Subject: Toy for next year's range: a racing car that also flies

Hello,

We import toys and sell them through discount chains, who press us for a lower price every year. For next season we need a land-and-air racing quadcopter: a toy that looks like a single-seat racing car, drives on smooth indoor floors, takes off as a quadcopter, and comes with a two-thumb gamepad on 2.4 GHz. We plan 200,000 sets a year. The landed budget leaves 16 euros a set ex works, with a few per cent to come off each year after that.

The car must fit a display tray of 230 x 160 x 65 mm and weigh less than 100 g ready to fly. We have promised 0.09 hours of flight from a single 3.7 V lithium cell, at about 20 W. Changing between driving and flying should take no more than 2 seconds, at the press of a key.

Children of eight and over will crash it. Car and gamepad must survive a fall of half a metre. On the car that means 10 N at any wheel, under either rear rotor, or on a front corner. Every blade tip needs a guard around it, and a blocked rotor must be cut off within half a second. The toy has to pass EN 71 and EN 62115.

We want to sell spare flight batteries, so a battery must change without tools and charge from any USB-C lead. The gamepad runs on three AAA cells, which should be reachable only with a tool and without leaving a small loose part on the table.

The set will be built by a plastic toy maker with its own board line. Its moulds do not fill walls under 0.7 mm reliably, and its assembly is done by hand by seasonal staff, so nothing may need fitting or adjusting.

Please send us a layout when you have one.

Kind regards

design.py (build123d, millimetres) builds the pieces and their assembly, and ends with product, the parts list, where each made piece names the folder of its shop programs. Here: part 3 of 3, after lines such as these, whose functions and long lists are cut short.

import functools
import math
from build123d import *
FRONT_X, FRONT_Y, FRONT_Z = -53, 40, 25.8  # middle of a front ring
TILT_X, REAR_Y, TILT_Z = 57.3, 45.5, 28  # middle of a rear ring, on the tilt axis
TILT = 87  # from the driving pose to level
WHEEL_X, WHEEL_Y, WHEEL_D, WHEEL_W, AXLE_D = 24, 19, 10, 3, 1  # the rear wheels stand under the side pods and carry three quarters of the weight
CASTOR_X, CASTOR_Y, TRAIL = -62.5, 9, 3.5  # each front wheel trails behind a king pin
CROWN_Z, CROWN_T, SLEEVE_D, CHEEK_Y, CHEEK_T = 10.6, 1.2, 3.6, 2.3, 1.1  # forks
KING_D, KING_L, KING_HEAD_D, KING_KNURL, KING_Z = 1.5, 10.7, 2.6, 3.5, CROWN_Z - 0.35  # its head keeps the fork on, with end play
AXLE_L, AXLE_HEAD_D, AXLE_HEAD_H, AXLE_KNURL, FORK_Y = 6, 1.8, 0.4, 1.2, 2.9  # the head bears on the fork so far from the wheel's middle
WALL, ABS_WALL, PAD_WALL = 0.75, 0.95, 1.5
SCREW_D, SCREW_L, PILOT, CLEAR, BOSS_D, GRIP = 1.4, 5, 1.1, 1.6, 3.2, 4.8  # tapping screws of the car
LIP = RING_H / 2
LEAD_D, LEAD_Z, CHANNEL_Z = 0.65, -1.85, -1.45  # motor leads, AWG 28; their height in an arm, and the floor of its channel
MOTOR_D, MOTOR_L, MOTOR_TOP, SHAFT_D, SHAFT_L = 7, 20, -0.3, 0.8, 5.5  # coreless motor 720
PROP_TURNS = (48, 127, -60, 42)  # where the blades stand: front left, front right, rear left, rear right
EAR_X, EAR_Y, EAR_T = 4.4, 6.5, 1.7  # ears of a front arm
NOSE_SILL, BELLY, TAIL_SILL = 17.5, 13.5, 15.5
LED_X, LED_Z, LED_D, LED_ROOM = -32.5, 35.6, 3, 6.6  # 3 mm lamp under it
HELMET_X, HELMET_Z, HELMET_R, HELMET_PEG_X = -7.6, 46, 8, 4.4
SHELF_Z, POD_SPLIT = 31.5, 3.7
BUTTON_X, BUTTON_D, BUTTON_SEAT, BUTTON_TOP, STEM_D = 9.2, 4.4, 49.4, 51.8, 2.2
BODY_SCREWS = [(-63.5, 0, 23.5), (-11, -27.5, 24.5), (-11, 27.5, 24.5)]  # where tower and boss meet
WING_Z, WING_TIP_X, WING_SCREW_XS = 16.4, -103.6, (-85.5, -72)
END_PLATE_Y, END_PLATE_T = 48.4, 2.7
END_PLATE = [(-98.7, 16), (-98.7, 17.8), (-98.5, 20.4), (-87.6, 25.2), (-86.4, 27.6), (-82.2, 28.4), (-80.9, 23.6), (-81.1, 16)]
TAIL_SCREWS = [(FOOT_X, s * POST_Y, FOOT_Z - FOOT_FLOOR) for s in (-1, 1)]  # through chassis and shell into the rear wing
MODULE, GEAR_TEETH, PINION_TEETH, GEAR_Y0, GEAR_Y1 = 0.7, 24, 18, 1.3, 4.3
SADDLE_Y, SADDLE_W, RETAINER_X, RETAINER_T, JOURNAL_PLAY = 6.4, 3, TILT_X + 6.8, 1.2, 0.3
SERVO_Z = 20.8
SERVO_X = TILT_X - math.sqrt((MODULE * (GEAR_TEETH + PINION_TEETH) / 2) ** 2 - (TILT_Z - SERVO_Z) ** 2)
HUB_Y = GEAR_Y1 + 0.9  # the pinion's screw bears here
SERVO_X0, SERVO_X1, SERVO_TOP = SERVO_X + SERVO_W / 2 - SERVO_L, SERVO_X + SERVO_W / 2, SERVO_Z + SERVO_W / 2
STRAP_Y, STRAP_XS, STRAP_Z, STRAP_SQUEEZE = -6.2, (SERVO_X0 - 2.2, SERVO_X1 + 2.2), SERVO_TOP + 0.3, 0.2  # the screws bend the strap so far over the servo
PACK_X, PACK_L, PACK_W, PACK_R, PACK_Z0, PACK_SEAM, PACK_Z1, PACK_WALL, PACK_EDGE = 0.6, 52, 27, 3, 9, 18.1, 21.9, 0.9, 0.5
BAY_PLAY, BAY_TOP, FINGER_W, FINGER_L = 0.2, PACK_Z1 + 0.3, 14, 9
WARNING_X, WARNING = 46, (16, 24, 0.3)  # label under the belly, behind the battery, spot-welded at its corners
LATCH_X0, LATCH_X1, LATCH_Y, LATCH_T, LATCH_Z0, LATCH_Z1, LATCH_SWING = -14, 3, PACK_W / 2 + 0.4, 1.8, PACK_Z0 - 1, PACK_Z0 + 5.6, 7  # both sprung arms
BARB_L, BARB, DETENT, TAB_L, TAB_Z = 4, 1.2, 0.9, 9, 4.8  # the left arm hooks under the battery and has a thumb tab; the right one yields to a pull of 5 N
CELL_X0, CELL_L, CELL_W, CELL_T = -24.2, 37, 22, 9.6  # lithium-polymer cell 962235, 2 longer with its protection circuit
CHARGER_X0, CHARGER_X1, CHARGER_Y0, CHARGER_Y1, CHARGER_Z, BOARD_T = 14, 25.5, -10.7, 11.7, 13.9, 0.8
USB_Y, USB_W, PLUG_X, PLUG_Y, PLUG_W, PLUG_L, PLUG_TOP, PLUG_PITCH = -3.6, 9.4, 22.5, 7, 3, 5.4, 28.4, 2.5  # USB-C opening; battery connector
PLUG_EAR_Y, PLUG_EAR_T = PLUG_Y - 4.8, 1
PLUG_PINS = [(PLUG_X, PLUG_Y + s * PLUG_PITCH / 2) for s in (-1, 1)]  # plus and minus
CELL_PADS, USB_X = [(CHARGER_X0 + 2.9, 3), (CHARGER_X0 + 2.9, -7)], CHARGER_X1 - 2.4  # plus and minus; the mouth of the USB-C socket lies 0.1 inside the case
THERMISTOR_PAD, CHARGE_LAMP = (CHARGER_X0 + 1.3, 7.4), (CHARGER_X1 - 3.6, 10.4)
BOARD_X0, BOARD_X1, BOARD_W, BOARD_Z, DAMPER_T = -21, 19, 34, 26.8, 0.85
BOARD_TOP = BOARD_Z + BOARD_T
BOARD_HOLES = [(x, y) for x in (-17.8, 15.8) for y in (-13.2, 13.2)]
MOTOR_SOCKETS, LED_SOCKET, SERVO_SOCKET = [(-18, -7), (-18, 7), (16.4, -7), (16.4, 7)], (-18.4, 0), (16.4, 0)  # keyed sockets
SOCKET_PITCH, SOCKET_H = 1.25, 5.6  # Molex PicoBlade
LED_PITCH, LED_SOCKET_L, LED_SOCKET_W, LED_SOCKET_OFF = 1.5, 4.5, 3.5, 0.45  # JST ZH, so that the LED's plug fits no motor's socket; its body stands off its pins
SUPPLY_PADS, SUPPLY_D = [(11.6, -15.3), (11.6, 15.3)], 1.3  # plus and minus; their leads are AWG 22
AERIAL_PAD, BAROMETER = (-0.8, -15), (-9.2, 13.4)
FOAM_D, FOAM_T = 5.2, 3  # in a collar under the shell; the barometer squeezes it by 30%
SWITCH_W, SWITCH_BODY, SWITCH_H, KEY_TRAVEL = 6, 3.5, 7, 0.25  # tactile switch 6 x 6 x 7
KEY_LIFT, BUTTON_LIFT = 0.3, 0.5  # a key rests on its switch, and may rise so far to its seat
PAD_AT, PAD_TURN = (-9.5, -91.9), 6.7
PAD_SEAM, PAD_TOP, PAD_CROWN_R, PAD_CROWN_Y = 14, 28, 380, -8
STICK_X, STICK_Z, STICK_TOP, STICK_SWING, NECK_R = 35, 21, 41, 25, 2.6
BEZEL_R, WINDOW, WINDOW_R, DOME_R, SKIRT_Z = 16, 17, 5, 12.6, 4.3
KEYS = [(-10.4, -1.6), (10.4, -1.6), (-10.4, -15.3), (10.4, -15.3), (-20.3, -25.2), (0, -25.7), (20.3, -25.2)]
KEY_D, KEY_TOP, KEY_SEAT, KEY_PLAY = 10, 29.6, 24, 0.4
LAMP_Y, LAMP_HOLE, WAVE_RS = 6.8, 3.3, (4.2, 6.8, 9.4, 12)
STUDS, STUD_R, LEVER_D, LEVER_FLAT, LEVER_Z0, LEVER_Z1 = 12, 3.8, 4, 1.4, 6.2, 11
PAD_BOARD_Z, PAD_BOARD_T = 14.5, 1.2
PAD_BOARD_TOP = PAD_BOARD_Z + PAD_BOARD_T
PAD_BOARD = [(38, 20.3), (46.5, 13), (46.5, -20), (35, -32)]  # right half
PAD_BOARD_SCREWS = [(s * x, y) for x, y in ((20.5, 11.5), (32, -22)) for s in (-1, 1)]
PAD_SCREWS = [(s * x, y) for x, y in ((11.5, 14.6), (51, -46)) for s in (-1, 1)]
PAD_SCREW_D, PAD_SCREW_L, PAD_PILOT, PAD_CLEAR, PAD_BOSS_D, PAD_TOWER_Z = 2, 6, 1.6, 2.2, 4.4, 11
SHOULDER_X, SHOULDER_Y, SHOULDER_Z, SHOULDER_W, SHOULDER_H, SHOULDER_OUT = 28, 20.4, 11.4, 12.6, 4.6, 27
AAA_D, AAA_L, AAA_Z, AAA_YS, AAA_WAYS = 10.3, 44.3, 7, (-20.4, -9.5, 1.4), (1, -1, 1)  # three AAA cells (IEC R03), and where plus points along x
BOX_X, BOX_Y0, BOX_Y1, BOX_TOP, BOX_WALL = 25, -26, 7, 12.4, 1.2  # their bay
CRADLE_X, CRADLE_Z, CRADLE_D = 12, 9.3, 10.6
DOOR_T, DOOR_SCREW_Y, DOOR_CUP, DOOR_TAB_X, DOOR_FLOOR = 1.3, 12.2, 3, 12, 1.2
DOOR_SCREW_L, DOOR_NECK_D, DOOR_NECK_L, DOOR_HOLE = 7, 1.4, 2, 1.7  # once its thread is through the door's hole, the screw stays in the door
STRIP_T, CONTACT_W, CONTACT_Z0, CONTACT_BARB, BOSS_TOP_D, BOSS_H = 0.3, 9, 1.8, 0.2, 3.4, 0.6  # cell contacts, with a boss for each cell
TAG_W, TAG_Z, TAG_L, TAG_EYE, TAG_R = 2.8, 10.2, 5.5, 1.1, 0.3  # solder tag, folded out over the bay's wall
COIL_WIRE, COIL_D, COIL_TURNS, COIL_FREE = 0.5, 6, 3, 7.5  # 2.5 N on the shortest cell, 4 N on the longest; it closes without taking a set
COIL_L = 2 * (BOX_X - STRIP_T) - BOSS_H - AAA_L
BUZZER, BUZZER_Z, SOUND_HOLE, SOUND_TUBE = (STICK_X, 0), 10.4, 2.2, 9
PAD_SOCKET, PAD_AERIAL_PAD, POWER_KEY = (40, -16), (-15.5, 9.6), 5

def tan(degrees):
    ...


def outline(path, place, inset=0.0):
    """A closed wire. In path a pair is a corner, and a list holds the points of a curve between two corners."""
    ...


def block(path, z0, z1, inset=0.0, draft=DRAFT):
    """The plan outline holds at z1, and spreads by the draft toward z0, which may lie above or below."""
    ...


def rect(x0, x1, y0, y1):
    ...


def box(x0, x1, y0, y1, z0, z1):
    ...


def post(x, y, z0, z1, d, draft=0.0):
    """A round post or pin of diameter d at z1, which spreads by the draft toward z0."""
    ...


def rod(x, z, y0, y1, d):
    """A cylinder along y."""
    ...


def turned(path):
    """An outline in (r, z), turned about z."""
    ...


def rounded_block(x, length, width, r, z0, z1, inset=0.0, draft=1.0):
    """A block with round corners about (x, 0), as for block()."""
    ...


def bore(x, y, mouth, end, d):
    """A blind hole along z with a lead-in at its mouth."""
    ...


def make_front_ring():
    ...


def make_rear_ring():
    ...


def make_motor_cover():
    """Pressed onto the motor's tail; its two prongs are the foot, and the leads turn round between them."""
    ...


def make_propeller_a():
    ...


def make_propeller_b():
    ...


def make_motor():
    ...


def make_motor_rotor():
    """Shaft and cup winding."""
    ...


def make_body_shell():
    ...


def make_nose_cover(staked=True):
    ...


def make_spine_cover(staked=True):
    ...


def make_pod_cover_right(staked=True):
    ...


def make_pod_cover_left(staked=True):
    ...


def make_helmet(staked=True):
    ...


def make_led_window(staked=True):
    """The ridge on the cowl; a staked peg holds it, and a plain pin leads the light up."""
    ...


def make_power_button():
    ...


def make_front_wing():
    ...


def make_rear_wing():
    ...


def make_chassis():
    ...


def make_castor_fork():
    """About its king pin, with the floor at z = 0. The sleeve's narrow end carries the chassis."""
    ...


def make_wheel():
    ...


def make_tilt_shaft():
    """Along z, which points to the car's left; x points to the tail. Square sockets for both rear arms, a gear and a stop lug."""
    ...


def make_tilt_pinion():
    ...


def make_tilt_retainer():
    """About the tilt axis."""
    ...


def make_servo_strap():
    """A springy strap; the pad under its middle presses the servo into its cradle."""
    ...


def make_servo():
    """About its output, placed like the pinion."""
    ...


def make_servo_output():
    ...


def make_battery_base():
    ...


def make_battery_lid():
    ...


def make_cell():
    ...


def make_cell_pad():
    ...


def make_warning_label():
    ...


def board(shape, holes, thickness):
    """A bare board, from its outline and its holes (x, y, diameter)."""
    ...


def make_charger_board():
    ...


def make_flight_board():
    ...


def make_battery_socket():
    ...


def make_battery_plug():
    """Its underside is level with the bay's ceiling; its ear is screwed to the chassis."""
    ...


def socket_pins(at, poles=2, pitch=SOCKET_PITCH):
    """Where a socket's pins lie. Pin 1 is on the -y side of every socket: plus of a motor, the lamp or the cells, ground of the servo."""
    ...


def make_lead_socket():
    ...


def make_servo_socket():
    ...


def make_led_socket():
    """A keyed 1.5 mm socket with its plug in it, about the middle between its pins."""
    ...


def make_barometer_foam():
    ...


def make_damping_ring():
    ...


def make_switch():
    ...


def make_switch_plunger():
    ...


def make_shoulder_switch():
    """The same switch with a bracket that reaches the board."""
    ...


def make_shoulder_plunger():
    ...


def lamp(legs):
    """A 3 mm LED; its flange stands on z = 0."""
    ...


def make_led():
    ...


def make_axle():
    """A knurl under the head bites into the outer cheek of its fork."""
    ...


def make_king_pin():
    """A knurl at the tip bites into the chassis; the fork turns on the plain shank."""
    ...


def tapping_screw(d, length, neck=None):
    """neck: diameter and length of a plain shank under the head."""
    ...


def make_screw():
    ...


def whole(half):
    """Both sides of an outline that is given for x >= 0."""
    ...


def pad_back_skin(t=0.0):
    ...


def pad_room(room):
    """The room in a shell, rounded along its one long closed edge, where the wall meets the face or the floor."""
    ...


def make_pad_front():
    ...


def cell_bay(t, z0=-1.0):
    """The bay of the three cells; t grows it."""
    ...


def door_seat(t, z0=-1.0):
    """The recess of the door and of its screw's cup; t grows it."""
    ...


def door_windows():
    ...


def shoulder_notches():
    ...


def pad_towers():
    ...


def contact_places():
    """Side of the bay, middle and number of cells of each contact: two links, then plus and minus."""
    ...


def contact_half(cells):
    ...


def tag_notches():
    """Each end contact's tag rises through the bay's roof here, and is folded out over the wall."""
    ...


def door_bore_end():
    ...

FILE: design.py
def make_pad_back():
    with BuildPart() as part:
        add(pad_back_skin() - pad_room(pad_back_skin(PAD_WALL)))
        add([cell_bay(BOX_WALL, 0.5), *door_seat(BOX_WALL + 0.1, 0.5), post(0, DOOR_SCREW_Y, 2, door_bore_end() + 1.3, PAD_BOSS_D - 0.2, 0.7), *(outside for outside, _ in pad_towers())])
        add([block(rect(-18, 18, y - 0.5, y + 0.5), BOX_TOP + 0.5, PAD_BOARD_Z) for y in (BOX_Y0 + 0.6, AAA_YS[1])])  # carry the board under the keys
        add(post(*BUZZER, 1, BUZZER_Z, SOUND_TUBE + 2.2, 0.7) - post(*BUZZER, BUZZER_Z + 1, 0, SOUND_TUBE, 0.7))
        ribs = [block(rect(x + s * (SHOULDER_W / 2 + 0.25), x + s * (SHOULDER_W / 2 + 1.45), SHOULDER_Y + 1.2 + KEY_LIFT, 30), 1, PAD_SEAM - 0.1, draft=0.5) for x in (-SHOULDER_X, SHOULDER_X) for s in (-1, 1)]
        add(pad_back_skin(PAD_WALL / 2) & Compound(ribs))
        add([cell_bay(0), *door_seat(0), *door_windows(), bore(0, DOOR_SCREW_Y, DOOR_CUP, door_bore_end(), PAD_PILOT)], mode=Mode.SUBTRACT)
        add([room for _, room in pad_towers()] + [post(x, y, PAD_TOWER_Z - 3, PAD_TOWER_Z + 1, PAD_CLEAR) for x, y in PAD_SCREWS], mode=Mode.SUBTRACT)
        add(shoulder_notches(), mode=Mode.SUBTRACT)
        with BuildSketch():  # the buzzer's holes
            with Locations(BUZZER):
                Circle(SOUND_HOLE / 2)
                with PolarLocations(SOUND_HOLE + 1, 6):
                    Circle(SOUND_HOLE / 2)
        extrude(amount=PAD_WALL + 0.5, mode=Mode.SUBTRACT)
        for x in (-CRADLE_X, CRADLE_X):  # cradles of the cells
            seats = [Solid.make_cylinder(CRADLE_D / 2, 4, Plane((x - 2, y, AAA_Z), z_dir=(1, 0, 0))) for y in AAA_YS]
            add(block(rect(x - 0.5, x + 0.5, BOX_Y0 - 0.5, BOX_Y1 + 0.5), BOX_TOP + 0.5, CRADLE_Z, draft=0.6) - seats)
        for side in (-1, 1):  # the contacts slide into grooves behind ribs, which also keep a reversed cell off the plus boss
            spans = sorted((y - contact_half(cells), y + contact_half(cells)) for s, y, cells in contact_places() if s == side)
            edges = [BOX_Y0 + 0.2, *spans[0], *spans[1], BOX_Y1 - 0.2]
            add([block(rect(side * (BOX_X - 1.25), side * (BOX_X + 0.5), a - 0.7, b + 0.7), BOX_TOP + 0.3, DOOR_T + 0.2, draft=0.55) for a, b in zip(edges[::2], edges[1::2])])
            add([block(rect(side * (BOX_X - STRIP_T), side * BOX_X, a, b), DOOR_T, BOX_TOP, draft=0.6) for a, b in spans], mode=Mode.SUBTRACT)
        add(tag_notches(), mode=Mode.SUBTRACT)
    return part.part


def make_pad_door():
    x, y0, y1 = BOX_X + BOX_WALL - 0.2, BOX_Y0 + 0.2, BOX_Y1 + BOX_WALL - 0.2
    with BuildPart() as part:
        with BuildSketch():
            Polygon((-x, y0), (x, y0), (x, y1), (2.8, y1), (2.8, DOOR_SCREW_Y), (-2.8, DOOR_SCREW_Y), (-2.8, y1), (-x, y1), align=None)
        extrude(amount=DOOR_T)
        add(post(0, DOOR_SCREW_Y, 0, DOOR_CUP, 6.5, 1))
        add([post(0, DOOR_SCREW_Y, -1, DOOR_CUP - DOOR_FLOOR, 4.3, 1), post(0, DOOR_SCREW_Y, 0, DOOR_CUP, DOOR_HOLE)], mode=Mode.SUBTRACT)
        add([box(at - 0.5, at + 0.5, y0 + 2.5, BOX_Y1 - 1, DOOR_T, AAA_Z - CRADLE_D / 2) for at in (-CRADLE_X, CRADLE_X)])  # keep the cells in their cradles
        tab = [(y0 + 1.4, 0), (y0 + 1.4, 2), (y0 + 0.7, 2.7), (y0 - 2.8, 2.7), (y0 - 3.2, 2.3), (y0 - 3.2, PAD_WALL + 0.1), (y0 - 1.1, PAD_WALL + 0.1), (y0 - 0.3, 0)]
        add([Solid.extrude(Face(outline(tab, lambda y, z: (at - 3, y, z))), (6, 0, 0)) for at in (-DOOR_TAB_X, DOOR_TAB_X)])
    return part.part


def lever_end(d, z0, z1):
    """The stick's shaft, flat on one side."""
    return post(0, 0, z0, z1, d) & box(-d, d, -d, LEVER_FLAT + (d - LEVER_D) / 2, z0, z1)


def make_stick_cap():
    """About the stick's pivot. The dome is wider than its window, so the cap can't come off."""
    top, inner = STICK_TOP - STICK_Z, DOME_R - 1
    on = lambda radius, r: (r, math.sqrt(radius ** 2 - r * r))
    edge = lambda radius: (math.sqrt(radius ** 2 - SKIRT_Z ** 2), SKIRT_Z)
    with BuildPart() as part:
        with BuildSketch(Plane.XZ):
            with BuildLine():
                Polyline(on(DOME_R, NECK_R), (NECK_R, top - 4.9), (6.6, top - 3.9), (6.7, top - 3), (5.6, top - 2.2), (5.4, top - 0.4), (4.9, top), (4.5, top))
                Polyline((4.5, top), (3, top - 0.45), (1.2, top - 0.7), (0, top - 0.7))
                Polyline((0, top - 0.7), (0, top - 2.1), (1.2, top - 2.1), (1.3, LEVER_Z1), (0.5, LEVER_Z1), (0.5, LEVER_Z0), (3.1, LEVER_Z0), on(inner, 3.2))
                RadiusArc(on(inner, 3.2), edge(inner), inner)
                Line(edge(inner), edge(DOME_R))
                RadiusArc(edge(DOME_R), on(DOME_R, NECK_R), -DOME_R)
            make_face()
        revolve(axis=Axis.Z)
        add([lever_end(LEVER_D - 0.06, LEVER_Z0, LEVER_Z1), post(0, 0, LEVER_Z0, LEVER_Z1, 2.6), turned([(0, LEVER_Z0), (LEVER_D / 2 + 0.3, LEVER_Z0), (0, LEVER_Z0 + LEVER_D / 2 + 0.3)])], mode=Mode.SUBTRACT)
        with BuildSketch(Plane.XY.offset(top - 0.5)):  # studs for the thumb
            with PolarLocations(STUD_R, STUDS):
                Circle(0.6)
        extrude(amount=0.85, taper=18)
    return part.part


def make_pad_key():
    r, foot, collar = KEY_D / 2, PAD_BOARD_TOP + SWITCH_H, KEY_SEAT - KEY_LIFT
    with BuildPart() as part:
        with BuildSketch(Plane.XZ):
            with BuildLine():
                Polyline((r - 0.06, KEY_TOP - 0.7), (r, collar), (r + 0.8, collar), (r + 0.8, collar - 1), (r - 1, collar - 1), (r - 1.1, KEY_TOP - 1.2), (1.3, KEY_TOP - 1.2), (1.2, foot), (0, foot), (0, KEY_TOP), (r - 0.76, KEY_TOP))
                RadiusArc((r - 0.76, KEY_TOP), (r - 0.06, KEY_TOP - 0.7), 0.7)
            make_face()
        revolve(axis=Axis.Z)
    return part.part


def make_shoulder_key():
    """Along z, from the face that presses the switch."""
    height = SHOULDER_OUT - SHOULDER_Y
    with BuildPart() as part:
        add(rounded_block(0, SHOULDER_W - 0.14, SHOULDER_H - 0.14, 1.6, 0, height, draft=0.6))
        fillet(part.faces().sort_by(Axis.Z)[-1].edges(), 0.6)
        chamfer(part.faces().sort_by(Axis.Z)[0].edges(), 0.5)  # leads it past the plunger as the shells close
        Box(SHOULDER_W + 2.6, 2.6, 1.2, align=(Align.CENTER, Align.CENTER, Align.MIN))
        add([block(rect(s * 0.7, s * (SHOULDER_W / 2 - 1.5), 1.3 - SHOULDER_H / 2, SHOULDER_H / 2 - 1.3), -1, height - 1.2, draft=0.6) for s in (-1, 1)], mode=Mode.SUBTRACT)
    return part.part


def contact_bosses(cells):
    return [((k - (cells - 1) / 2) * (AAA_YS[1] - AAA_YS[0]), AAA_Z) for k in range(cells)]


def tag_end():
    """The end of the tag before it is folded."""
    return TAG_Z + math.pi / 2 * (TAG_R + STRIP_T / 2) + TAG_L - TAG_R


def contact_outline(cells, end):
    """A plate with a barb in each edge; an end contact has a tag in its middle, up to end."""
    half, z = contact_half(cells) + 0.04 - CONTACT_BARB, BOX_TOP - 2
    edge = [(half, CONTACT_Z0), (half, z), (half + CONTACT_BARB, z), (half + CONTACT_BARB, z + 0.5), (half, z + 1.5), (half - 0.3, BOX_TOP)]
    tag = [(TAG_W / 2 + 0.8, BOX_TOP), (TAG_W / 2 + 0.8, TAG_Z - 0.3), (TAG_W / 2, TAG_Z - 0.3), (TAG_W / 2, end)]
    return whole(edge + tag * (cells == 1))


def contact(cells, end=None):
    """A plate on z = 0 with a boss for each cell: it meets a plus pole, or centres the spring of a minus pole."""
    with BuildPart() as part:
        with BuildSketch():
            Polygon(*contact_outline(cells, end), align=None)
        extrude(amount=STRIP_T, dir=(0, 0, 1))
        for z, mode in ((STRIP_T, Mode.ADD), (0, Mode.SUBTRACT)):
            with Locations(*((x, y, z) for x, y in contact_bosses(cells))):
                Cone(BOSS_TOP_D / 2 + BOSS_H, BOSS_TOP_D / 2, BOSS_H, align=(Align.CENTER, Align.CENTER, Align.MIN), mode=mode)
    return part.part


def make_link_contact():
    return contact(2)


def make_end_contact(folded=True):
    with BuildPart() as part:
        add(contact(1, TAG_Z if folded else tag_end()))
        if folded:
            y = TAG_Z + TAG_R
            with BuildSketch(Plane.YZ):
                with BuildLine():
                    RadiusArc((TAG_Z, 0), (y, -TAG_R), TAG_R)
                    Polyline((y, -TAG_R), (y, -TAG_L), (y + STRIP_T, -TAG_L), (y + STRIP_T, -TAG_R))
                    RadiusArc((y + STRIP_T, -TAG_R), (TAG_Z, STRIP_T), -TAG_R - STRIP_T)
                    Line((TAG_Z, STRIP_T), (TAG_Z, 0))
                make_face()
            extrude(amount=TAG_W / 2, both=True)
            add(rod(0, TAG_W / 2 - TAG_L, TAG_Z, BOX_TOP, TAG_EYE), mode=Mode.SUBTRACT)
        else:
            add(post(0, tag_end() - TAG_W / 2, -1, 1, TAG_EYE), mode=Mode.SUBTRACT)
    return part.part


def make_cell_spring():
    with BuildPart() as part:
        with BuildSketch():
            Circle(COIL_D / 2)
            Circle(COIL_D / 2 - COIL_WIRE, mode=Mode.SUBTRACT)
        extrude(amount=COIL_L)
    return part.part


def make_pad_board():
    holes = [(x, y, PAD_CLEAR) for x, y in PAD_BOARD_SCREWS] + [(x, y, PAD_BOSS_D + 1) for x, y in PAD_SCREWS if y > 0]
    return board(whole(PAD_BOARD), holes, PAD_BOARD_T)


def make_stick_module():
    """About its pivot: the gimbal's frame, 13 x 13, with a potentiometer on two sides."""
    foot = PAD_BOARD_TOP - STICK_Z
    with BuildPart() as part:
        add([box(-6.5, 6.5, -6.5, 6.5, foot, 3.7), box(6.5, 9.3, -4.4, 4.4, foot, 3.2), box(-4.4, 4.4, -9.3, -6.5, foot, 3.2)])
        Box(9.1, 9.1, 7.4, mode=Mode.SUBTRACT)
        Cylinder(1.03, 12, rotation=(0, 90, 0), mode=Mode.SUBTRACT)
    return part.part


def make_stick_yoke():
    with BuildPart() as part:
        Box(9, 7, 3)
        Cylinder(1, 11.9, rotation=(0, 90, 0))
        Box(6.4, LEVER_D + 0.1, 3, mode=Mode.SUBTRACT)
        Cylinder(0.63, 7, rotation=(90, 0, 0), mode=Mode.SUBTRACT)
    return part.part


def make_stick_lever():
    with BuildPart() as part:
        Cylinder(0.6, 7, rotation=(90, 0, 0))
        add([post(0, 0, -1.5, LEVER_Z0, LEVER_D), lever_end(LEVER_D, LEVER_Z0, LEVER_Z1)])
    return part.part


def make_pad_lamp():
    return lamp(6)


def make_aaa_cell():
    with BuildPart() as part:
        with BuildSketch(Plane.XZ):
            Polygon((0, 0), (4.75, 0), (AAA_D / 2, 0.5), (AAA_D / 2, AAA_L - 1.7), (4.75, AAA_L - 1.2), (1.85, AAA_L - 1.2), (1.85, AAA_L), (0, AAA_L), align=None)
        revolve(axis=Axis.Z)
    return part.part


def make_pad_screw():
    return tapping_screw(PAD_SCREW_D, PAD_SCREW_L)


def make_door_screw():
    return tapping_screw(PAD_SCREW_D, DOOR_SCREW_L, (DOOR_NECK_D, DOOR_NECK_L))


# ---------------------------------------------------------------- Places and leads
PAD = Pos(*PAD_AT) * Rot(0, 0, PAD_TURN)
UNITS = [*(Pos(FRONT_X, s * FRONT_Y, FRONT_Z) * Rot(0, 0, -90 * s) for s in (-1, 1)), *(Pos(TILT_X, s * REAR_Y, TILT_Z) * Rot(0, -TILT, 0) * Rot(0, 0, -90 * s) for s in (-1, 1))]
ROTORS = ["front left rotor", "front right rotor", "rear left rotor", "rear right rotor"]


def at(place, x, y, z):
    return tuple((place * Pos(x, y, z)).position)


def way(place, x, y, z):
    return tuple(Vector(at(place, x, y, z)) - place.position)


def lead(d, finish, corners, bodies=None):
    """A wire through corners, each rounded to a little over three diameters."""
    points, bodies = [Vector(*p) for p in corners], bodies or ["frame"] * len(corners)
    ways = [(q - p).normalized() for p, q in zip(points, points[1:])]
    through = [(bodies[0], points[0], ways[0])]
    for name, p, a, b in zip(bodies[1:], points[1:], ways, ways[1:]):
        back = 3.1 * d * tan(a.get_angle(b) / 2)
        through += [(name, q, w) for q, w in ((p - a * back, a), (p + b * back, b)) if (q - through[-1][1]).length > 0.3 or w is b]
    through.append((bodies[-1], points[-1], ways[-1]))
    return {"d": d, "finish": finish, "through": [[name, [round(v, 2) for v in p], [round(v, 3) for v in w]] for name, p, w in through]}


def motor_lead(k, pin):
    """From the tail of motor k up the pod, along the thick spoke and the arm, to a pin of its socket: 0 is plus, 1 the switched minus."""
    s, front, e = (-1, 1)[k % 2], k < 2, (LEAD_D + 0.05) * (pin - 0.5)
    tail, (x, y), top = MOTOR_TOP - MOTOR_L, socket_pins(MOTOR_SOCKETS[k])[pin], BOARD_TOP + SOCKET_H
    pod = [(1.5, tail), (1.5, tail - 2.1), (5.6, tail - 2.1), (5.6, -8.4), (22.4, LEAD_Z)]
    if front:
        unit = [at(UNITS[k], r, e, z) for r, z in (*pod, (FRONT_Y - 1.2 + s * e, LEAD_Z))]
        car = [(-40, unit[-1][1], FRONT_Z + LEAD_Z), (x - 6, y, 27), (x - 4.4, y, top + 2.2)]
        return unit + car + [(x, y, top + 2.2), (x, y, top)], None
    unit = [at(UNITS[k], r, e, z) for r, z in (*pod, (REAR_Y - 12.3 + e, LEAD_Z))]
    px, py = unit[-1][:2]
    car = [(px, py, 21.6), (px - 2, s * 14.3, 16.6 + e), (37, s * 14.3, 16.6 + e), (30.5, s * 14.3, 17 + e), (29.4 + e, y, 27), (28 + e, y, top + 2.8)]
    return unit + car + [(x, y, top + 2.8), (x, y, top)], ["tilt"] * len(unit) + ["frame"] * (len(car) + 2)


def cables():
    top, colours = BOARD_TOP + SOCKET_H, ["red", "blue", "white", "black"]  # plus and minus of the clockwise motors, then of the anticlockwise ones
    out = [lead(LEAD_D, colours[2 * (k in (1, 2)) + pin] + " plastic", *motor_lead(k, pin)) for k in range(4) for pin in (0, 1)]
    for (x, y), colour in zip(socket_pins(SERVO_SOCKET, 3), ("brown", "red", "orange")):  # ground, plus, pulse
        out.append(lead(0.5, colour + " plastic", [(SERVO_X0, y / 2 - 3.4, SERVO_Z + 1.2), (29.8, y / 2 - 3.4, SERVO_Z + 1.2), (27, y, top + 2.2), (x, y, top + 2.2), (x, y, top)]))
    for (x, y), s, colour in zip(socket_pins(LED_SOCKET, pitch=LED_PITCH), (-1, 1), ("red", "black")):  # anode, cathode; a loop in the nose lets the shell rise 60 while they are plugged in
        loop = [(u, s * v, LED_Z - 6.4) for u, v in ((LED_X, 1.27), (FRONT_X, 1.27), (FRONT_X, 4.6), (LED_X + 3, 4.6))]
        out.append(lead(0.5, colour + " plastic", [(LED_X, s * 1.27, LED_Z - 4), *loop, (x - 7, y, LED_Z - 6.4), (x - 5, y, top + 2.2), (x, y, top + 2.2), (x, y, top)]))
    for pin, pad, bend, colour in zip(PLUG_PINS, SUPPLY_PADS, ([(PLUG_X, -9)], []), ("red", "black")):
        out.append(lead(SUPPLY_D, colour + " rubber", [(*pin, PLUG_TOP), *((*p, PLUG_TOP + 4.2) for p in (pin, *bend, pad)), (*pad, BOARD_TOP)]))
    x, y = AERIAL_PAD  # both aerials are a quarter wave, 31 mm, and end free
    out.append(lead(0.6, "white plastic", [(x, y, BOARD_TOP), (x, y, BOARD_TOP + 2.2), (x + 29, y - 4, BOARD_TOP + 2.2)]))
    cell_z = PACK_Z0 + PACK_WALL + CELL_T - 0.7
    for (x, y), d, colour in zip((*CELL_PADS, THERMISTOR_PAD), (SUPPLY_D, SUPPLY_D, 0.5), ("red", "black", "yellow")):
        out.append(lead(d, colour + " rubber", [(CELL_X0 + CELL_L, y, cell_z), (x, y, cell_z), (x, y, CHARGER_Z + BOARD_T)], ["battery"] * 3))
    slack = [(5, [(38, -48), (45, -48)]), (6.3, [(-BOX_X - 5, BOX_Y0 - 5), (34, BOX_Y0 - 5), (34, PAD_SOCKET[1] + SOCKET_PITCH / 2)])]  # the shells part by 60 while these are plugged in
    for (side, y, _), pin, (z, way_round), colour in zip(contact_places()[2:], socket_pins(PAD_SOCKET), slack, ("red", "black")):
        eye = (side * (BOX_X + TAG_L - TAG_W / 2), y)
        out.append(lead(0.8, colour + " plastic", [at(PAD, *p) for p in ((*eye, TAG_Z + TAG_R), *((*q, z) for q in (eye, *way_round, pin)), (*pin, PAD_BOARD_Z - SOCKET_H))]))
    x, y = PAD_AERIAL_PAD
    out.append(lead(0.6, "white plastic", [at(PAD, *p) for p in ((x, y, PAD_BOARD_TOP), (x, y, 18.4), (-5, y, 18.4), (-5, 28.5, 18.4))]))
    return out


if __name__ == "__main__":
    sides = (-1, 1)
    along_y = Rot(90, 0, 0)
    servo_at = Pos(SERVO_X, 0, SERVO_Z) * along_y
    castors_at = [Pos(CASTOR_X, s * CASTOR_Y) for s in sides]
    hubs = [(x, s * y, s) for x, y in ((CASTOR_X + TRAIL, CASTOR_Y), (WHEEL_X, WHEEL_Y)) for s in sides]
    wheels_at = [Pos(x, y, WHEEL_D / 2) * along_y for x, y, _ in hubs]
    sticks_at = [PAD * Pos(s * STICK_X, 0, STICK_Z) for s in sides]
    switches_at = [Pos(BUTTON_X, 0, BOARD_TOP), *(PAD * Pos(x, y, PAD_BOARD_TOP) for x, y in KEYS)]
    shoulders_at = [PAD * Pos(s * SHOULDER_X, SHOULDER_Y, SHOULDER_Z) * Rot(-90, 0, 0) for s in sides]
    contacts_at = [PAD * Plane((side * BOX_X, y, 0), x_dir=(0, -side, 0), z_dir=(-side, 0, 0)).location for side, y, _ in contact_places()]
    springs_at = [PAD * Pos(s * (STRIP_T - BOX_X), y, AAA_Z) * Rot(0, s * 90, 0) for y, s in zip(AAA_YS, AAA_WAYS)]
    down = Rot(180, 0, 0)
    screws_at = [*(Pos(x, STRAP_Y, STRAP_Z + RETAINER_T) for x in STRAP_XS), *(Pos(RETAINER_X, s * SADDLE_Y, TILT_Z + RETAINER_T) for s in sides),
                 *(Pos(FRONT_X + s * EAR_X, s * EAR_Y, FRONT_Z - LIP + EAR_T) for s in sides), *(Pos(x, y, BOARD_TOP) for x, y in BOARD_HOLES),
                 *(Pos(x, y, z - WALL - 0.1) * down for x, y, z in BODY_SCREWS + TAIL_SCREWS), *(Pos(x, 0, WING_Z) * down for x in WING_SCREW_XS),
                 Pos(PLUG_X, PLUG_EAR_Y, PLUG_TOP), Pos(SERVO_X, HUB_Y, SERVO_Z) * Rot(-90, 0, 0)]
    pad_screws_at = [PAD * p * down for p in (*(Pos(x, y, PAD_BOARD_Z) for x, y in PAD_BOARD_SCREWS), *(Pos(x, y, PAD_TOWER_Z - BOX_WALL - 0.1) for x, y in PAD_SCREWS))]

    def copies(piece, places):
        return [place * piece for place in places]

    assembly = Compound(children=[
        make_chassis(),  # Chassis-1
        Pos(WARNING_X, 0, BELLY - WALL - WARNING[2]) * make_warning_label(),  # Warning label-1
        make_body_shell(),  # Body shell-1
        make_nose_cover(),  # Nose cover-1
        make_spine_cover(),  # Spine cover-1
        make_pod_cover_left(),  # Pod cover left-1
        make_pod_cover_right(),  # Pod cover right-1
        Pos(HELMET_X, 0) * make_helmet(),  # Helmet-1
        make_led_window(),  # LED window-1
        Pos(LED_X, 0, LED_Z) * Rot(0, 0, 90) * make_led(),  # LED-1
        Pos(BUTTON_X, 0) * make_power_button(),  # Power button-1
        make_front_wing(),  # Front wing-1
        make_rear_wing(),  # Rear wing-1
        *copies(make_front_ring(), UNITS[:2]),  # Front ring
        *copies(make_rear_ring(), UNITS[2:]),  # Rear ring
        *copies(make_motor(), UNITS),  # Motor
        *copies(make_motor_rotor(), UNITS),  # Motor rotor
        *copies(make_motor_cover(), UNITS),  # Motor cover
        *copies(make_propeller_a(), [UNITS[k] * Rot(0, 0, PROP_TURNS[k]) for k in (1, 2)]),  # Propeller A
        *copies(make_propeller_b(), [UNITS[k] * Rot(0, 0, PROP_TURNS[k]) for k in (0, 3)]),  # Propeller B
        Pos(TILT_X, 0, TILT_Z) * along_y * make_tilt_shaft(),  # Tilt shaft-1
        *copies(make_tilt_retainer(), [Pos(TILT_X, s * SADDLE_Y, TILT_Z) for s in sides]),  # Tilt retainer
        servo_at * make_servo(),  # Servo-1
        servo_at * make_servo_output(),  # Servo output-1
        servo_at * make_tilt_pinion(),  # Tilt pinion-1
        Pos(sum(STRAP_XS) / 2, STRAP_Y, STRAP_Z) * make_servo_strap(),  # Servo strap-1
        *copies(make_wheel(), wheels_at),  # Wheel
        *copies(make_axle(), [Pos(x, y + s * FORK_Y, WHEEL_D / 2) * Rot(-90 * s, 0, 0) for x, y, s in hubs]),  # Axle
        *copies(make_castor_fork(), castors_at),  # Castor fork
        *copies(make_king_pin(), [p * Pos(0, 0, KING_Z) * down for p in castors_at]),  # King pin
        Pos(0, 0, BOARD_Z) * make_flight_board(),  # Flight board-1
        *copies(make_damping_ring(), [Pos(x, y, BOARD_Z - DAMPER_T / 2) for x, y in BOARD_HOLES]),  # Damping ring
        *copies(make_lead_socket(), [*(Pos(x, y, BOARD_TOP) for x, y in MOTOR_SOCKETS), PAD * Pos(*PAD_SOCKET, PAD_BOARD_Z) * down]),  # Lead socket
        Pos(*SERVO_SOCKET, BOARD_TOP) * make_servo_socket(),  # Servo socket-1
        Pos(*LED_SOCKET, BOARD_TOP) * make_led_socket(),  # LED socket-1
        Pos(*BAROMETER, SHELF_Z - WALL - FOAM_T) * make_barometer_foam(),  # Barometer foam-1
        Pos(PLUG_X, PLUG_Y, BAY_TOP) * make_battery_plug(),  # Battery plug-1
        make_battery_base(),  # Battery base-1
        make_battery_lid(),  # Battery lid-1
        Pos(CELL_X0, 0, PACK_Z0 + PACK_WALL) * make_cell(),  # Cell-1
        Pos(CELL_X0 + CELL_L / 2, 0, PACK_Z0 + PACK_WALL + CELL_T) * make_cell_pad(),  # Cell pad-1
        Pos(0, 0, CHARGER_Z) * make_charger_board(),  # Charger board-1
        Pos(PLUG_X, PLUG_Y, CHARGER_Z + BOARD_T) * make_battery_socket(),  # Battery socket-1
        *copies(make_screw(), screws_at),  # Screw
        *copies(make_switch(), switches_at),  # Switch
        *copies(make_switch_plunger(), switches_at),  # Switch plunger
        PAD * make_pad_front(),  # Pad front-1
        PAD * make_pad_back(),  # Pad back-1
        PAD * make_pad_door(),  # Pad door-1
        PAD * Pos(0, 0, PAD_BOARD_Z) * make_pad_board(),  # Pad board-1
        PAD * Pos(0, LAMP_Y, PAD_BOARD_TOP + 6) * make_pad_lamp(),  # Pad lamp-1
        *copies(make_stick_module(), sticks_at),  # Stick module
        *copies(make_stick_yoke(), sticks_at),  # Stick yoke
        *copies(make_stick_lever(), sticks_at),  # Stick lever
        *copies(make_stick_cap(), sticks_at),  # Stick cap
        *copies(make_pad_key(), [PAD * Pos(x, y) for x, y in KEYS]),  # Pad key
        *copies(make_shoulder_switch(), [p * Pos(0, 0, -5) for p in shoulders_at]),  # Shoulder switch
        *copies(make_shoulder_plunger(), [p * Pos(0, 0, -5) for p in shoulders_at]),  # Shoulder plunger
        *copies(make_shoulder_key(), shoulders_at),  # Shoulder key
        *copies(make_link_contact(), contacts_at[:2]),  # Link contact
        *copies(make_end_contact(), contacts_at[2:]),  # End contact
        *copies(make_cell_spring(), springs_at),  # Cell spring
        *copies(make_aaa_cell(), [p * Pos(0, 0, COIL_L) for p in springs_at]),  # AAA cell
        *copies(make_pad_screw(), pad_screws_at),  # Pad screw
        PAD * Pos(0, DOOR_SCREW_Y, DOOR_CUP - DOOR_FLOOR) * down * make_door_screw(),  # Door screw-1
    ])

    def made(name, material, finish, **more):
        return {name: {"folder": name.lower().replace(" ", "_"), "material": material, "finish": finish, **more}}

    def bought(name, what, finish, material, grams):
        return {name: {"bought": what, "finish": finish, "material": material, "grams": grams}}

    def numbered(name, first, last):
        return [f"{name}-{k}" for k in range(first, last + 1)]

    def put(names, source=None, travel=40, **more):
        return {"put": [names] if isinstance(names, str) else names, **({"from": list(source), "travel": travel} if source else {}), **more}

    BLACK, RED, WHITE, GREY = "#2b2d31 plastic", "#d81e28 plastic", "#f2f2f2 plastic", "#dde2ea plastic"
    UP, DOWN = (0, 0, 1), (0, 0, -1)
    MOTOR, SERVO = "coreless brushed motor 720, 7 x 20, 3.7 V, 62000 rpm, 0.5 ohm, 2.4 A running", "micro servo 1.7 g, 3.7 V, 12 mN m, with gearbox, slip clutch and potentiometer"

    SWITCH, SHOULDER = "tactile switch 6 x 6 x 7, 1.6 N, 50 mA, self-returning", "right-angle tactile switch 6 x 6 x 5, 1.6 N, 50 mA, self-returning"
    STICK = "two-axis joystick module 13 x 13, 2 x 10 k, spring centred"
    props = ["Propeller B-1", "Propeller A-1", "Propeller A-2", "Propeller B-2"]
    rings = ["Front ring-1", "Front ring-2", "Rear ring-1", "Rear ring-2"]
    wheels = ["front left wheel", "front right wheel", "rear left wheel", "rear right wheel"]
    sticks, castors, catches = ["left stick", "right stick"], ["left castor", "right castor"], ["battery latch", "battery detent"]
    forks = ["Castor fork-1", "Castor fork-2", "Chassis-1", "Chassis-1"]
    spring_seats = ["Link contact-1", "Link contact-2", "End contact-2"]
    # Name, cap, plunger, switch and place of every key
    keys = [("power key", "Power button-1", "Switch plunger-1", "Switch-1", switches_at[0]),
            *((f"key {k}", f"Pad key-{k}", f"Switch plunger-{k + 1}", f"Switch-{k + 1}", switches_at[k]) for k in range(1, len(KEYS) + 1)),
            *((f"shoulder key {k}", f"Shoulder key-{k}", f"Shoulder plunger-{k}", f"Shoulder switch-{k}", shoulders_at[k - 1]) for k in (1, 2))]
    units = [{"group": f"unit {k + 1}", "steps": [put(rings[k]), put([f"Motor-{k + 1}", f"Motor rotor-{k + 1}"], way(UNITS[k], *DOWN), 25), put(f"Motor cover-{k + 1}", way(UNITS[k], *DOWN), 12)]} for k in range(4)]
    spin = lambda turns: {name: hand * 360 * turns for name, hand in zip(ROTORS, (-1, 1, 1, -1))}

    product = {
        "name": "K300 Max land-and-air racing quadcopter with gamepad",
        "yearly": 200000,
        "pieces": {
            **made("Chassis", "PP", BLACK), **made("Body shell", "PP", BLACK), **made("Nose cover", "PP", RED, set=True), **made("Spine cover", "PP", RED, set=True),
            **made("Pod cover left", "PP", WHITE, set=True), **made("Pod cover right", "PP", WHITE, set=True), **made("Helmet", "ABS", "#17181a plastic", set=True),
            **made("LED window", "PC", "clear", set=True), **made("Axle", "stainless steel 304", "stainless steel"), **made("Cell pad", "foam", "black foam"),
            **made("Power button", "ABS", RED), **made("Front wing", "PP", BLACK), **made("Rear wing", "PP", BLACK), **made("Front ring", "PP", BLACK), **made("Rear ring", "PP", BLACK),
            **made("Motor cover", "PP", BLACK), **made("Propeller A", "PP", BLACK), **made("Propeller B", "PP", BLACK), **made("Tilt shaft", "acetal (POM)", WHITE),
            **made("Tilt pinion", "PA6", WHITE), **made("Tilt retainer", "ABS", BLACK), **made("Servo strap", "ABS", BLACK, flexible=True), **made("Wheel", "acetal (POM)", BLACK),
            **made("Castor fork", "acetal (POM)", BLACK), **made("King pin", "stainless steel 304", "stainless steel"),
            **made("Flight board", "FR4", "black plastic"), **made("Barometer foam", "foam", "black foam"), **made("Battery base", "PP", BLACK), **made("Battery lid", "PP", BLACK),
            **made("Charger board", "FR4", "green plastic"), **made("Pad front", "ABS", GREY), **made("Pad back", "ABS", GREY), **made("Pad door", "ABS", GREY),
            **made("Pad board", "FR4", "green plastic"), **made("Stick cap", "ABS", BLACK), **made("Pad key", "ABS", GREY), **made("Shoulder key", "ABS", GREY),
            **made("Link contact", "steel DC01", "nickel"), **made("End contact", "steel DC01", "nickel", set=True), **made("Cell spring", "spring steel", "nickel"),
            **bought("Motor", MOTOR, "steel", "steel", 2.7), **bought("Motor rotor", MOTOR, "steel", "steel", 0.6),
            **bought("Servo", SERVO, "#24408e plastic", "ABS", 1.6), **bought("Servo output", SERVO, WHITE, "acetal (POM)", 0.1),
            **bought("Cell", "lithium-polymer cell 962235, 3.7 V 600 mAh 25C, 37 long with its 12 A protection circuit and 10 k thermistor", "aluminium", "aluminium", 15.4),
            **bought("Battery socket", "A30 battery socket, two 1 mm banana contacts, 15 A", BLACK, "PA6", 0.2), **bought("Battery plug", "A30 battery plug, two 1 mm banana pins, 15 A, with fixing ear", BLACK, "PA6", 0.2),
            **bought("Lead socket", "keyed two-pole 1.25 mm socket with plug, 2.5 A", WHITE, "PA6", 0.06), **bought("Servo socket", "keyed three-pole 1.25 mm socket with plug", WHITE, "PA6", 0.08),
            **bought("LED socket", "keyed two-pole 1.5 mm socket with plug, JST ZH", WHITE, "PA6", 0.08),
            **bought("Switch", SWITCH, BLACK, "PA6", 0.2), **bought("Switch plunger", SWITCH, BLACK, "PA6", 0.06),
            **bought("Shoulder switch", SHOULDER, BLACK, "PA6", 0.3), **bought("Shoulder plunger", SHOULDER, BLACK, "PA6", 0.05),
            **bought("Stick module", STICK, "steel", "steel", 3.4), **bought("Stick yoke", STICK, BLACK, "acetal (POM)", 0.2), **bought("Stick lever", STICK, BLACK, "acetal (POM)", 0.4),
            **bought("LED", "colour-changing LED 3 mm, 3 V 20 mA", "clear", "PC", 0.1), **bought("Pad lamp", "red LED 3 mm, 2 V 5 mA", "red plastic", "PC", 0.1),
            **bought("Warning label", "label of polypropylene sheet 16 x 24 x 0.3, printed: keep fingers, hair and eyes away from the rotors", WHITE, "PP", 0.1),
            "Damping ring": {"bought": "ORING 1.5x1"}, "AAA cell": {"bought": "CELL AAA", "grams": 11.5},
            "Screw": {"bought": f"TAPPING {SCREW_D}x{SCREW_L}"}, "Pad screw": {"bought": f"TAPPING {PAD_SCREW_D}x{PAD_SCREW_L}"},
            "Door screw": {"bought": f"captive pan-head tapping screw {PAD_SCREW_D} x {DOOR_SCREW_L} with a reduced shank", "finish": "zinc steel", "material": "steel", "grams": 0.2,
                           "threads": [{"male": True, "d": PAD_SCREW_D, "pitch": -0.6, "from": [0, 0, -DOOR_NECK_L], "to": [0, 0, -DOOR_SCREW_L]}]},
        },
        "bodies": {
            "frame": ["Chassis-1"],
            "tilt": ["Tilt shaft-1", *rings[2:], *numbered("Motor", 3, 4), *numbered("Motor cover", 3, 4)],
            "servo": ["Servo output-1", "Tilt pinion-1", "Screw-19"],
            "battery": ["Battery base-1", "Battery lid-1", "Cell-1", "Cell pad-1", "Charger board-1", "Battery socket-1"],
            **{name: [f"Motor rotor-{k + 1}", props[k]] for k, name in enumerate(ROTORS)},
            **{name: [f"Wheel-{k + 1}"] for k, name in enumerate(wheels)},
            **{name: [forks[k], f"Axle-{k + 1}"] for k, name in enumerate(castors)},
            **{f"{name} yoke": [f"Stick yoke-{k + 1}"] for k, name in enumerate(sticks)},
            **{name: [f"Stick lever-{k + 1}", f"Stick cap-{k + 1}"] for k, name in enumerate(sticks)},
            **{name: [cap, plunger] for name, cap, plunger, _, _ in keys},
        },
        "joins": [
            *([name, "Body shell-1", "stake"] for name in ("Nose cover-1", "Spine cover-1", "Pod cover left-1", "Pod cover right-1", "Helmet-1", "LED window-1")),
            *(pair + ["press"] for k in range(4) for pair in ([f"Motor-{k + 1}", rings[k]], [f"Motor cover-{k + 1}", f"Motor-{k + 1}"], [props[k], f"Motor rotor-{k + 1}"], [f"Axle-{k + 1}", forks[k]])),
            *([name, "Chassis-1", "press"] for name in numbered("King pin", 1, 2)),
            *([ring, "Tilt shaft-1", "press"] for ring in rings[2:]),
            ["LED-1", "Body shell-1", "press"], ["Barometer foam-1", "Body shell-1", "press"], ["Battery lid-1", "Battery base-1", "weld"], ["Cell pad-1", "Cell-1", "glue"], ["Warning label-1", "Chassis-1", "weld"], ["Battery socket-1", "Charger board-1", "solder"],
            *([name, "Flight board-1", "solder"] for name in (*numbered("Lead socket", 1, 4), "Servo socket-1", "LED socket-1", "Switch-1")),
            *([name, "Pad board-1", "solder"] for name in ("Pad lamp-1", "Lead socket-5", *numbered("Stick module", 1, 2), *numbered("Switch", 2, 8), *numbered("Shoulder switch", 1, 2))),
            *([f"Stick cap-{k}", f"Stick lever-{k}", "press"] for k in (1, 2)),
            *([name, "Pad back-1", "press"] for name in (*numbered("Link contact", 1, 2), *numbered("End contact", 1, 2))),
            *([f"Cell spring-{k}", seat, "solder"] for k, seat in enumerate(spring_seats, 1)),
        ],
        "joints": [
            {"name": "tilt", "type": "hinge", "on": "frame", "moves": "tilt", "at": [TILT_X, 0, TILT_Z], "axis": [0, 1, 0], "range": [0, TILT]},
            {"name": "servo", "type": "hinge", "on": "frame", "moves": "servo", "at": [SERVO_X, 0, SERVO_Z], "axis": [0, 1, 0]},
            *({"name": name, "type": "hinge", "on": "frame" if k < 2 else "tilt", "moves": name, "at": at(UNITS[k], 0, 0, 0), "axis": way(UNITS[k], *UP)} for k, name in enumerate(ROTORS)),
            # The castors swing freely, so a difference of 0.05 N between the rear rotors steers it on any floor; it tips only at 0.65 g sideways.
            *({"name": name, "type": "hinge", "on": "frame", "moves": name, "at": at(p, 0, 0, CROWN_Z), "axis": UP} for name, p in zip(castors, castors_at)),
            *({"name": name, "type": "hinge", "on": on, "moves": name, "at": at(p, 0, 0, 0), "axis": [0, 1, 0]} for name, on, p in zip(wheels, (*castors, "frame", "frame"), wheels_at)),
            *({"name": f"{name} {move}", "type": "hinge", "on": on, "moves": moves, "at": at(p, 0, 0, 0), "axis": way(p, *axis), "range": [-STICK_SWING, STICK_SWING], "holds_by": [f"{a}-{k + 1}", f"{b}-{k + 1}"]}
              for k, (name, p) in enumerate(zip(sticks, sticks_at))
              for move, on, moves, axis, a, b in (("ahead", "frame", f"{name} yoke", (-1, 0, 0), "Stick module", "Stick yoke"), ("aside", f"{name} yoke", name, (0, 1, 0), "Stick yoke", "Stick lever"))),
            *({"name": name, "type": "slide", "on": "frame", "moves": name, "at": at(p, 0, 0, 0), "axis": way(p, *DOWN), "range": [0, KEY_TRAVEL], "holds_by": [switch, plunger]} for name, _, plunger, switch, p in keys),
            # To charge the battery, the thumb of the hand that holds the car pushes the latch's tab aside, and the other hand pulls it past the detent by its ends.
            {"name": "battery", "type": "slide", "on": "frame", "moves": "battery", "at": [PACK_X, 0, PACK_Z0], "axis": DOWN, "range": [0, 12], "comes_out": True,
             "after": {catches[0]: LATCH_SWING}, "holds_by": ["Battery base-1", catches[1]]},
        ],
        "limbs": [{"name": name, "of": "Chassis-1", "at": [LATCH_X0, s * (LATCH_Y + LATCH_T / 2), LATCH_Z1], "axis": [0, 0, s], "range": [0, LATCH_SWING],
                   "box": [[LATCH_X0, s * LATCH_Y - 2, TAB_Z - 0.3], [LATCH_X1 + 0.3, s * LATCH_Y + 2, LATCH_Z1 + 0.3]]} for name, s in zip(catches, sides)],
        "followers": [{"joint": catches[1], "between": [catches[1], "Battery base-1", "Battery lid-1"], "toward": -1}],
        "stops": [{"joint": "tilt", "at": end, "between": ["Tilt shaft-1", "Chassis-1"]} for end in (0, TILT)],
        "couples": [{"follows": "servo", "drive": "tilt", "ratio": -GEAR_TEETH / PINION_TEETH, "between": ["Tilt pinion-1", "Tilt shaft-1"]}],
        # At full throttle a rotor takes 2.4 A and 1.3 mN m at 34,000 rpm, and gives 0.3 N; its peak is that of the 2.5 A limit. It hovers at 28,000 to 29,000 rpm.
        # With 0.3 ohm of cell, leads, switch and shunt to each motor, the four lift about 1.5 times the car's weight on a full cell, and 1.2 times at 3.7 V.
        # The tilt has the servo's 12 mN m times 24 / 18, less a tenth; thrust passes through its axis.
        "drives": [*({"joint": name, "by": [f"Motor-{k + 1}", f"Motor rotor-{k + 1}"], "rated": 0.00125, "peak": 0.0014, "speed": 200000} for k, name in enumerate(ROTORS)),
                   {"joint": "tilt", "by": ["Servo-1", "Servo output-1"], "rated": 0.01, "peak": 0.014, "speed": 400}],
        "balances": True,
        "rolls": {"along": [-1, 0, 0], "wheels": [[name, f"Wheel-{k + 1}"] for k, name in enumerate(wheels)]},
        "beside": ["Pad back-1"],
        # Car. VBAT: the 3.7 V cell (15 A at 25C), through its 12 A protection circuit, the charger board, the 15 A battery plug and two AWG 22 leads; 5.9 to 6.4 A in a hover, 10.4 A at most.
        #   Four motors, two wired for each hand: each from VBAT through a keyed 2.5 A socket, two AWG 28 leads, its own CSD16327Q3 and a 20 milliohm shunt; 1.8 A in a hover, 2.4 A at full throttle.
        #   The controller reads each shunt through an INA185 amplifier, 0.4 V an ampere, ramps and holds each motor to 2.5 A, and cuts all four if one stays at that limit under half duty for 0.2 s: a blocked rotor.
        #   VSW: VBAT through an AO3401A, 0.4 A. The power key turns it on, the controller holds it and lets go at the next press; off, the car draws nothing. It feeds:
        #     the tilt servo, by ground, plus and a pulse on three 0.5 mm leads, 0.3 A; its potentiometer is the tilt's encoder;
        #     the LED, by two leads, a 1.5 mm socket of its own, 62 ohm and a MOSFET; and +3V0, a 250 mA regulator, for controller, the four amplifiers, radio with its wire aerial, inertial sensor and barometer.
        #   Stops: the gamepad's stop command turns the four motors' MOSFETs off; the power key does so too, and cuts the servo; taking the battery out isolates.
        #   USB-C, 5 V, with a 5.1 kilohm pull-down on each of its two CC pins, charges the cell at 0.3 A, and only while its thermistor, on a third lead, reads 4 to 44 C; its lamp goes out when the cell is full.
        # Gamepad. Three AAA cells, 4.5 V, 40 mA, by two leads, a keyed socket and a reverse diode to the same kind of latch, worked by the middle key;
        #   behind it a 3.3 V regulator feeds controller, radio, sticks, keys, buzzer and lamp.
        "cables": cables(),
        "order": [
            put("Chassis-1"), put("Warning label-1", DOWN, 8),
            put(forks[:2], DOWN, 8), put(numbered("King pin", 1, 2), DOWN, 20), put(numbered("Wheel", 1, 4), DOWN, 12), put(["Axle-1", "Axle-3"], (0, -1, 0), 8), put(["Axle-2", "Axle-4"], (0, 1, 0), 8),
            put(["Servo-1", "Servo output-1"], UP, 15), put("Servo strap-1", UP, 10), put(numbered("Screw", 1, 2), UP, 12),
            *units,
            {"group": "tail", "steps": [put("Tilt shaft-1"), put("@unit 3", (0, -1, 0), 12), put("@unit 4", (0, 1, 0), 12)]},
            put("@tail", UP, 40), put(numbered("Tilt retainer", 1, 2), UP, 14), put(numbered("Screw", 3, 4), UP, 14),
            put("Tilt pinion-1", path=[[0, 3.3, 0], [0, 0, 26]]), put("Screw-19", (0, 1, 0), 18),
            put("@unit 1", UP, 30), put("@unit 2", UP, 30), put(numbered("Screw", 5, 6), UP, 12),
            put("Battery plug-1", UP, 14), put("Screw-18", UP, 12), put(numbered("Damping ring", 1, 4), UP, 8),
            {"group": "flight board", "steps": [put("Flight board-1"), put([*numbered("Lead socket", 1, 4), "Servo socket-1", "LED socket-1"], UP, 10), put(["Switch-1", "Switch plunger-1"], UP, 10)]},
            put("@flight board", UP, 15), put(numbered("Screw", 7, 10), UP, 14),
            {"group": "body", "steps": [put("Body shell-1"), put("LED window-1", UP, 10), put("Power button-1", UP, 22), put("Spine cover-1", UP, 18), put("Nose cover-1", UP, 30),
                                        put(["Pod cover left-1", "Pod cover right-1", "Helmet-1"], UP, 25), put(["LED-1", "Barometer foam-1"], DOWN, 32)]},
            put("@body", UP, 45), put("Rear wing-1", UP, 25), put(numbered("Screw", 11, 15), DOWN, 30), put("Front wing-1", DOWN, 28), put(numbered("Screw", 16, 17), DOWN, 20),
            *(put(name, way(unit, *UP), 6) for name, unit in zip(props, UNITS)),
            {"group": "charger", "steps": [put("Charger board-1"), put("Battery socket-1", UP, 8)]},
            {"group": "battery", "steps": [put("Battery base-1"), put("Cell-1", UP, 10), put("@charger", UP, 10), put("Cell pad-1", UP, 5), put("Battery lid-1", UP, 10)]},
            put("@battery", DOWN, 22),
            {"group": "pad board", "steps": [put("Pad board-1"), put("Pad lamp-1", UP, 12), put("Lead socket-5", DOWN, 10), *(put([switch, plunger], UP if k < len(KEYS) else DOWN, 10) for k, (_, _, plunger, switch, _) in enumerate(keys[1:])),
                                             *(put([f"Stick module-{k}", f"Stick yoke-{k}", f"Stick lever-{k}"], UP, 14) for k in (1, 2)), put(numbered("Stick cap", 1, 2), UP, 14)]},
            *({"group": f"contact {k + 1}", "steps": [put(seat), put(f"Cell spring-{k + 1}", way(springs_at[k], *UP), 5)]} for k, seat in enumerate(spring_seats)),
            {"group": "pad back", "steps": [put("Pad back-1"), *(put(name, DOWN, 18) for name in ("@contact 1", "@contact 2", "@contact 3", "End contact-1")), put(numbered("Shoulder key", 1, 2), UP, 10)]},
            {"group": "gamepad", "steps": [put("Pad front-1"), put(numbered("Pad key", 1, 7), DOWN, 20), put("@pad board", DOWN, 32), put(numbered("Pad screw", 1, 4), DOWN, 16),
                                           put("@pad back", DOWN, 16), put(numbered("Pad screw", 5, 8), DOWN, 20), put(numbered("AAA cell", 1, 3), DOWN, 14),
                                           put("Pad door-1", turn={"at": at(PAD, 0, BOX_Y0 - BOX_WALL - 0.2, PAD_WALL + 0.1), "axis": way(PAD, 1, 0, 0), "angle": -20}, path=[way(PAD, 0, 3, -1.1), [0, 0, -8]]),
                                           put("Door screw-1", DOWN, 12)]},
            put("@gamepad", UP, 50),
        ],
        "show": [
            {"move": {"power key": KEY_TRAVEL}, "seconds": 0.2}, {"light": True, "move": {"power key": 0}, "seconds": 0.2},
            {"move": {"roll": 90, "right stick ahead": 15, ROTORS[2]: 1800, ROTORS[3]: -1800}, "seconds": 1.6},
            {"move": {"tilt": TILT, "right stick ahead": 0, "key 7": KEY_TRAVEL}, "seconds": 1.1},
            {"move": {**spin(12), "left stick ahead": 15, "key 7": 0}, "seconds": 2, "steady": True},
            {"move": {"tilt": 0, "left stick ahead": 0}, "seconds": 1},
        ],
        # A fall of half a metre, stopped in 10 mm, puts 10 N on each wheel, or on a rear motor's foot; a bump puts as much on the front wing's end plate.
        "spec": {"grams": 193, "volts": 3.7, "watts": 20, "run_hours": 0.09,
                 "loads": [*({"on": name, "newtons": 10, "way": UP} for name in ("Wheel-1", "Wheel-3")), {"on": "Motor cover-3", "newtons": 10, "way": way(UNITS[2], *UP)},
                           {"on": "Front wing-1", "newtons": 10, "way": [1, 0, 0], "at": [END_PLATE[1][0], END_PLATE_T / 2 - END_PLATE_Y, END_PLATE[1][1]]}]},
    }
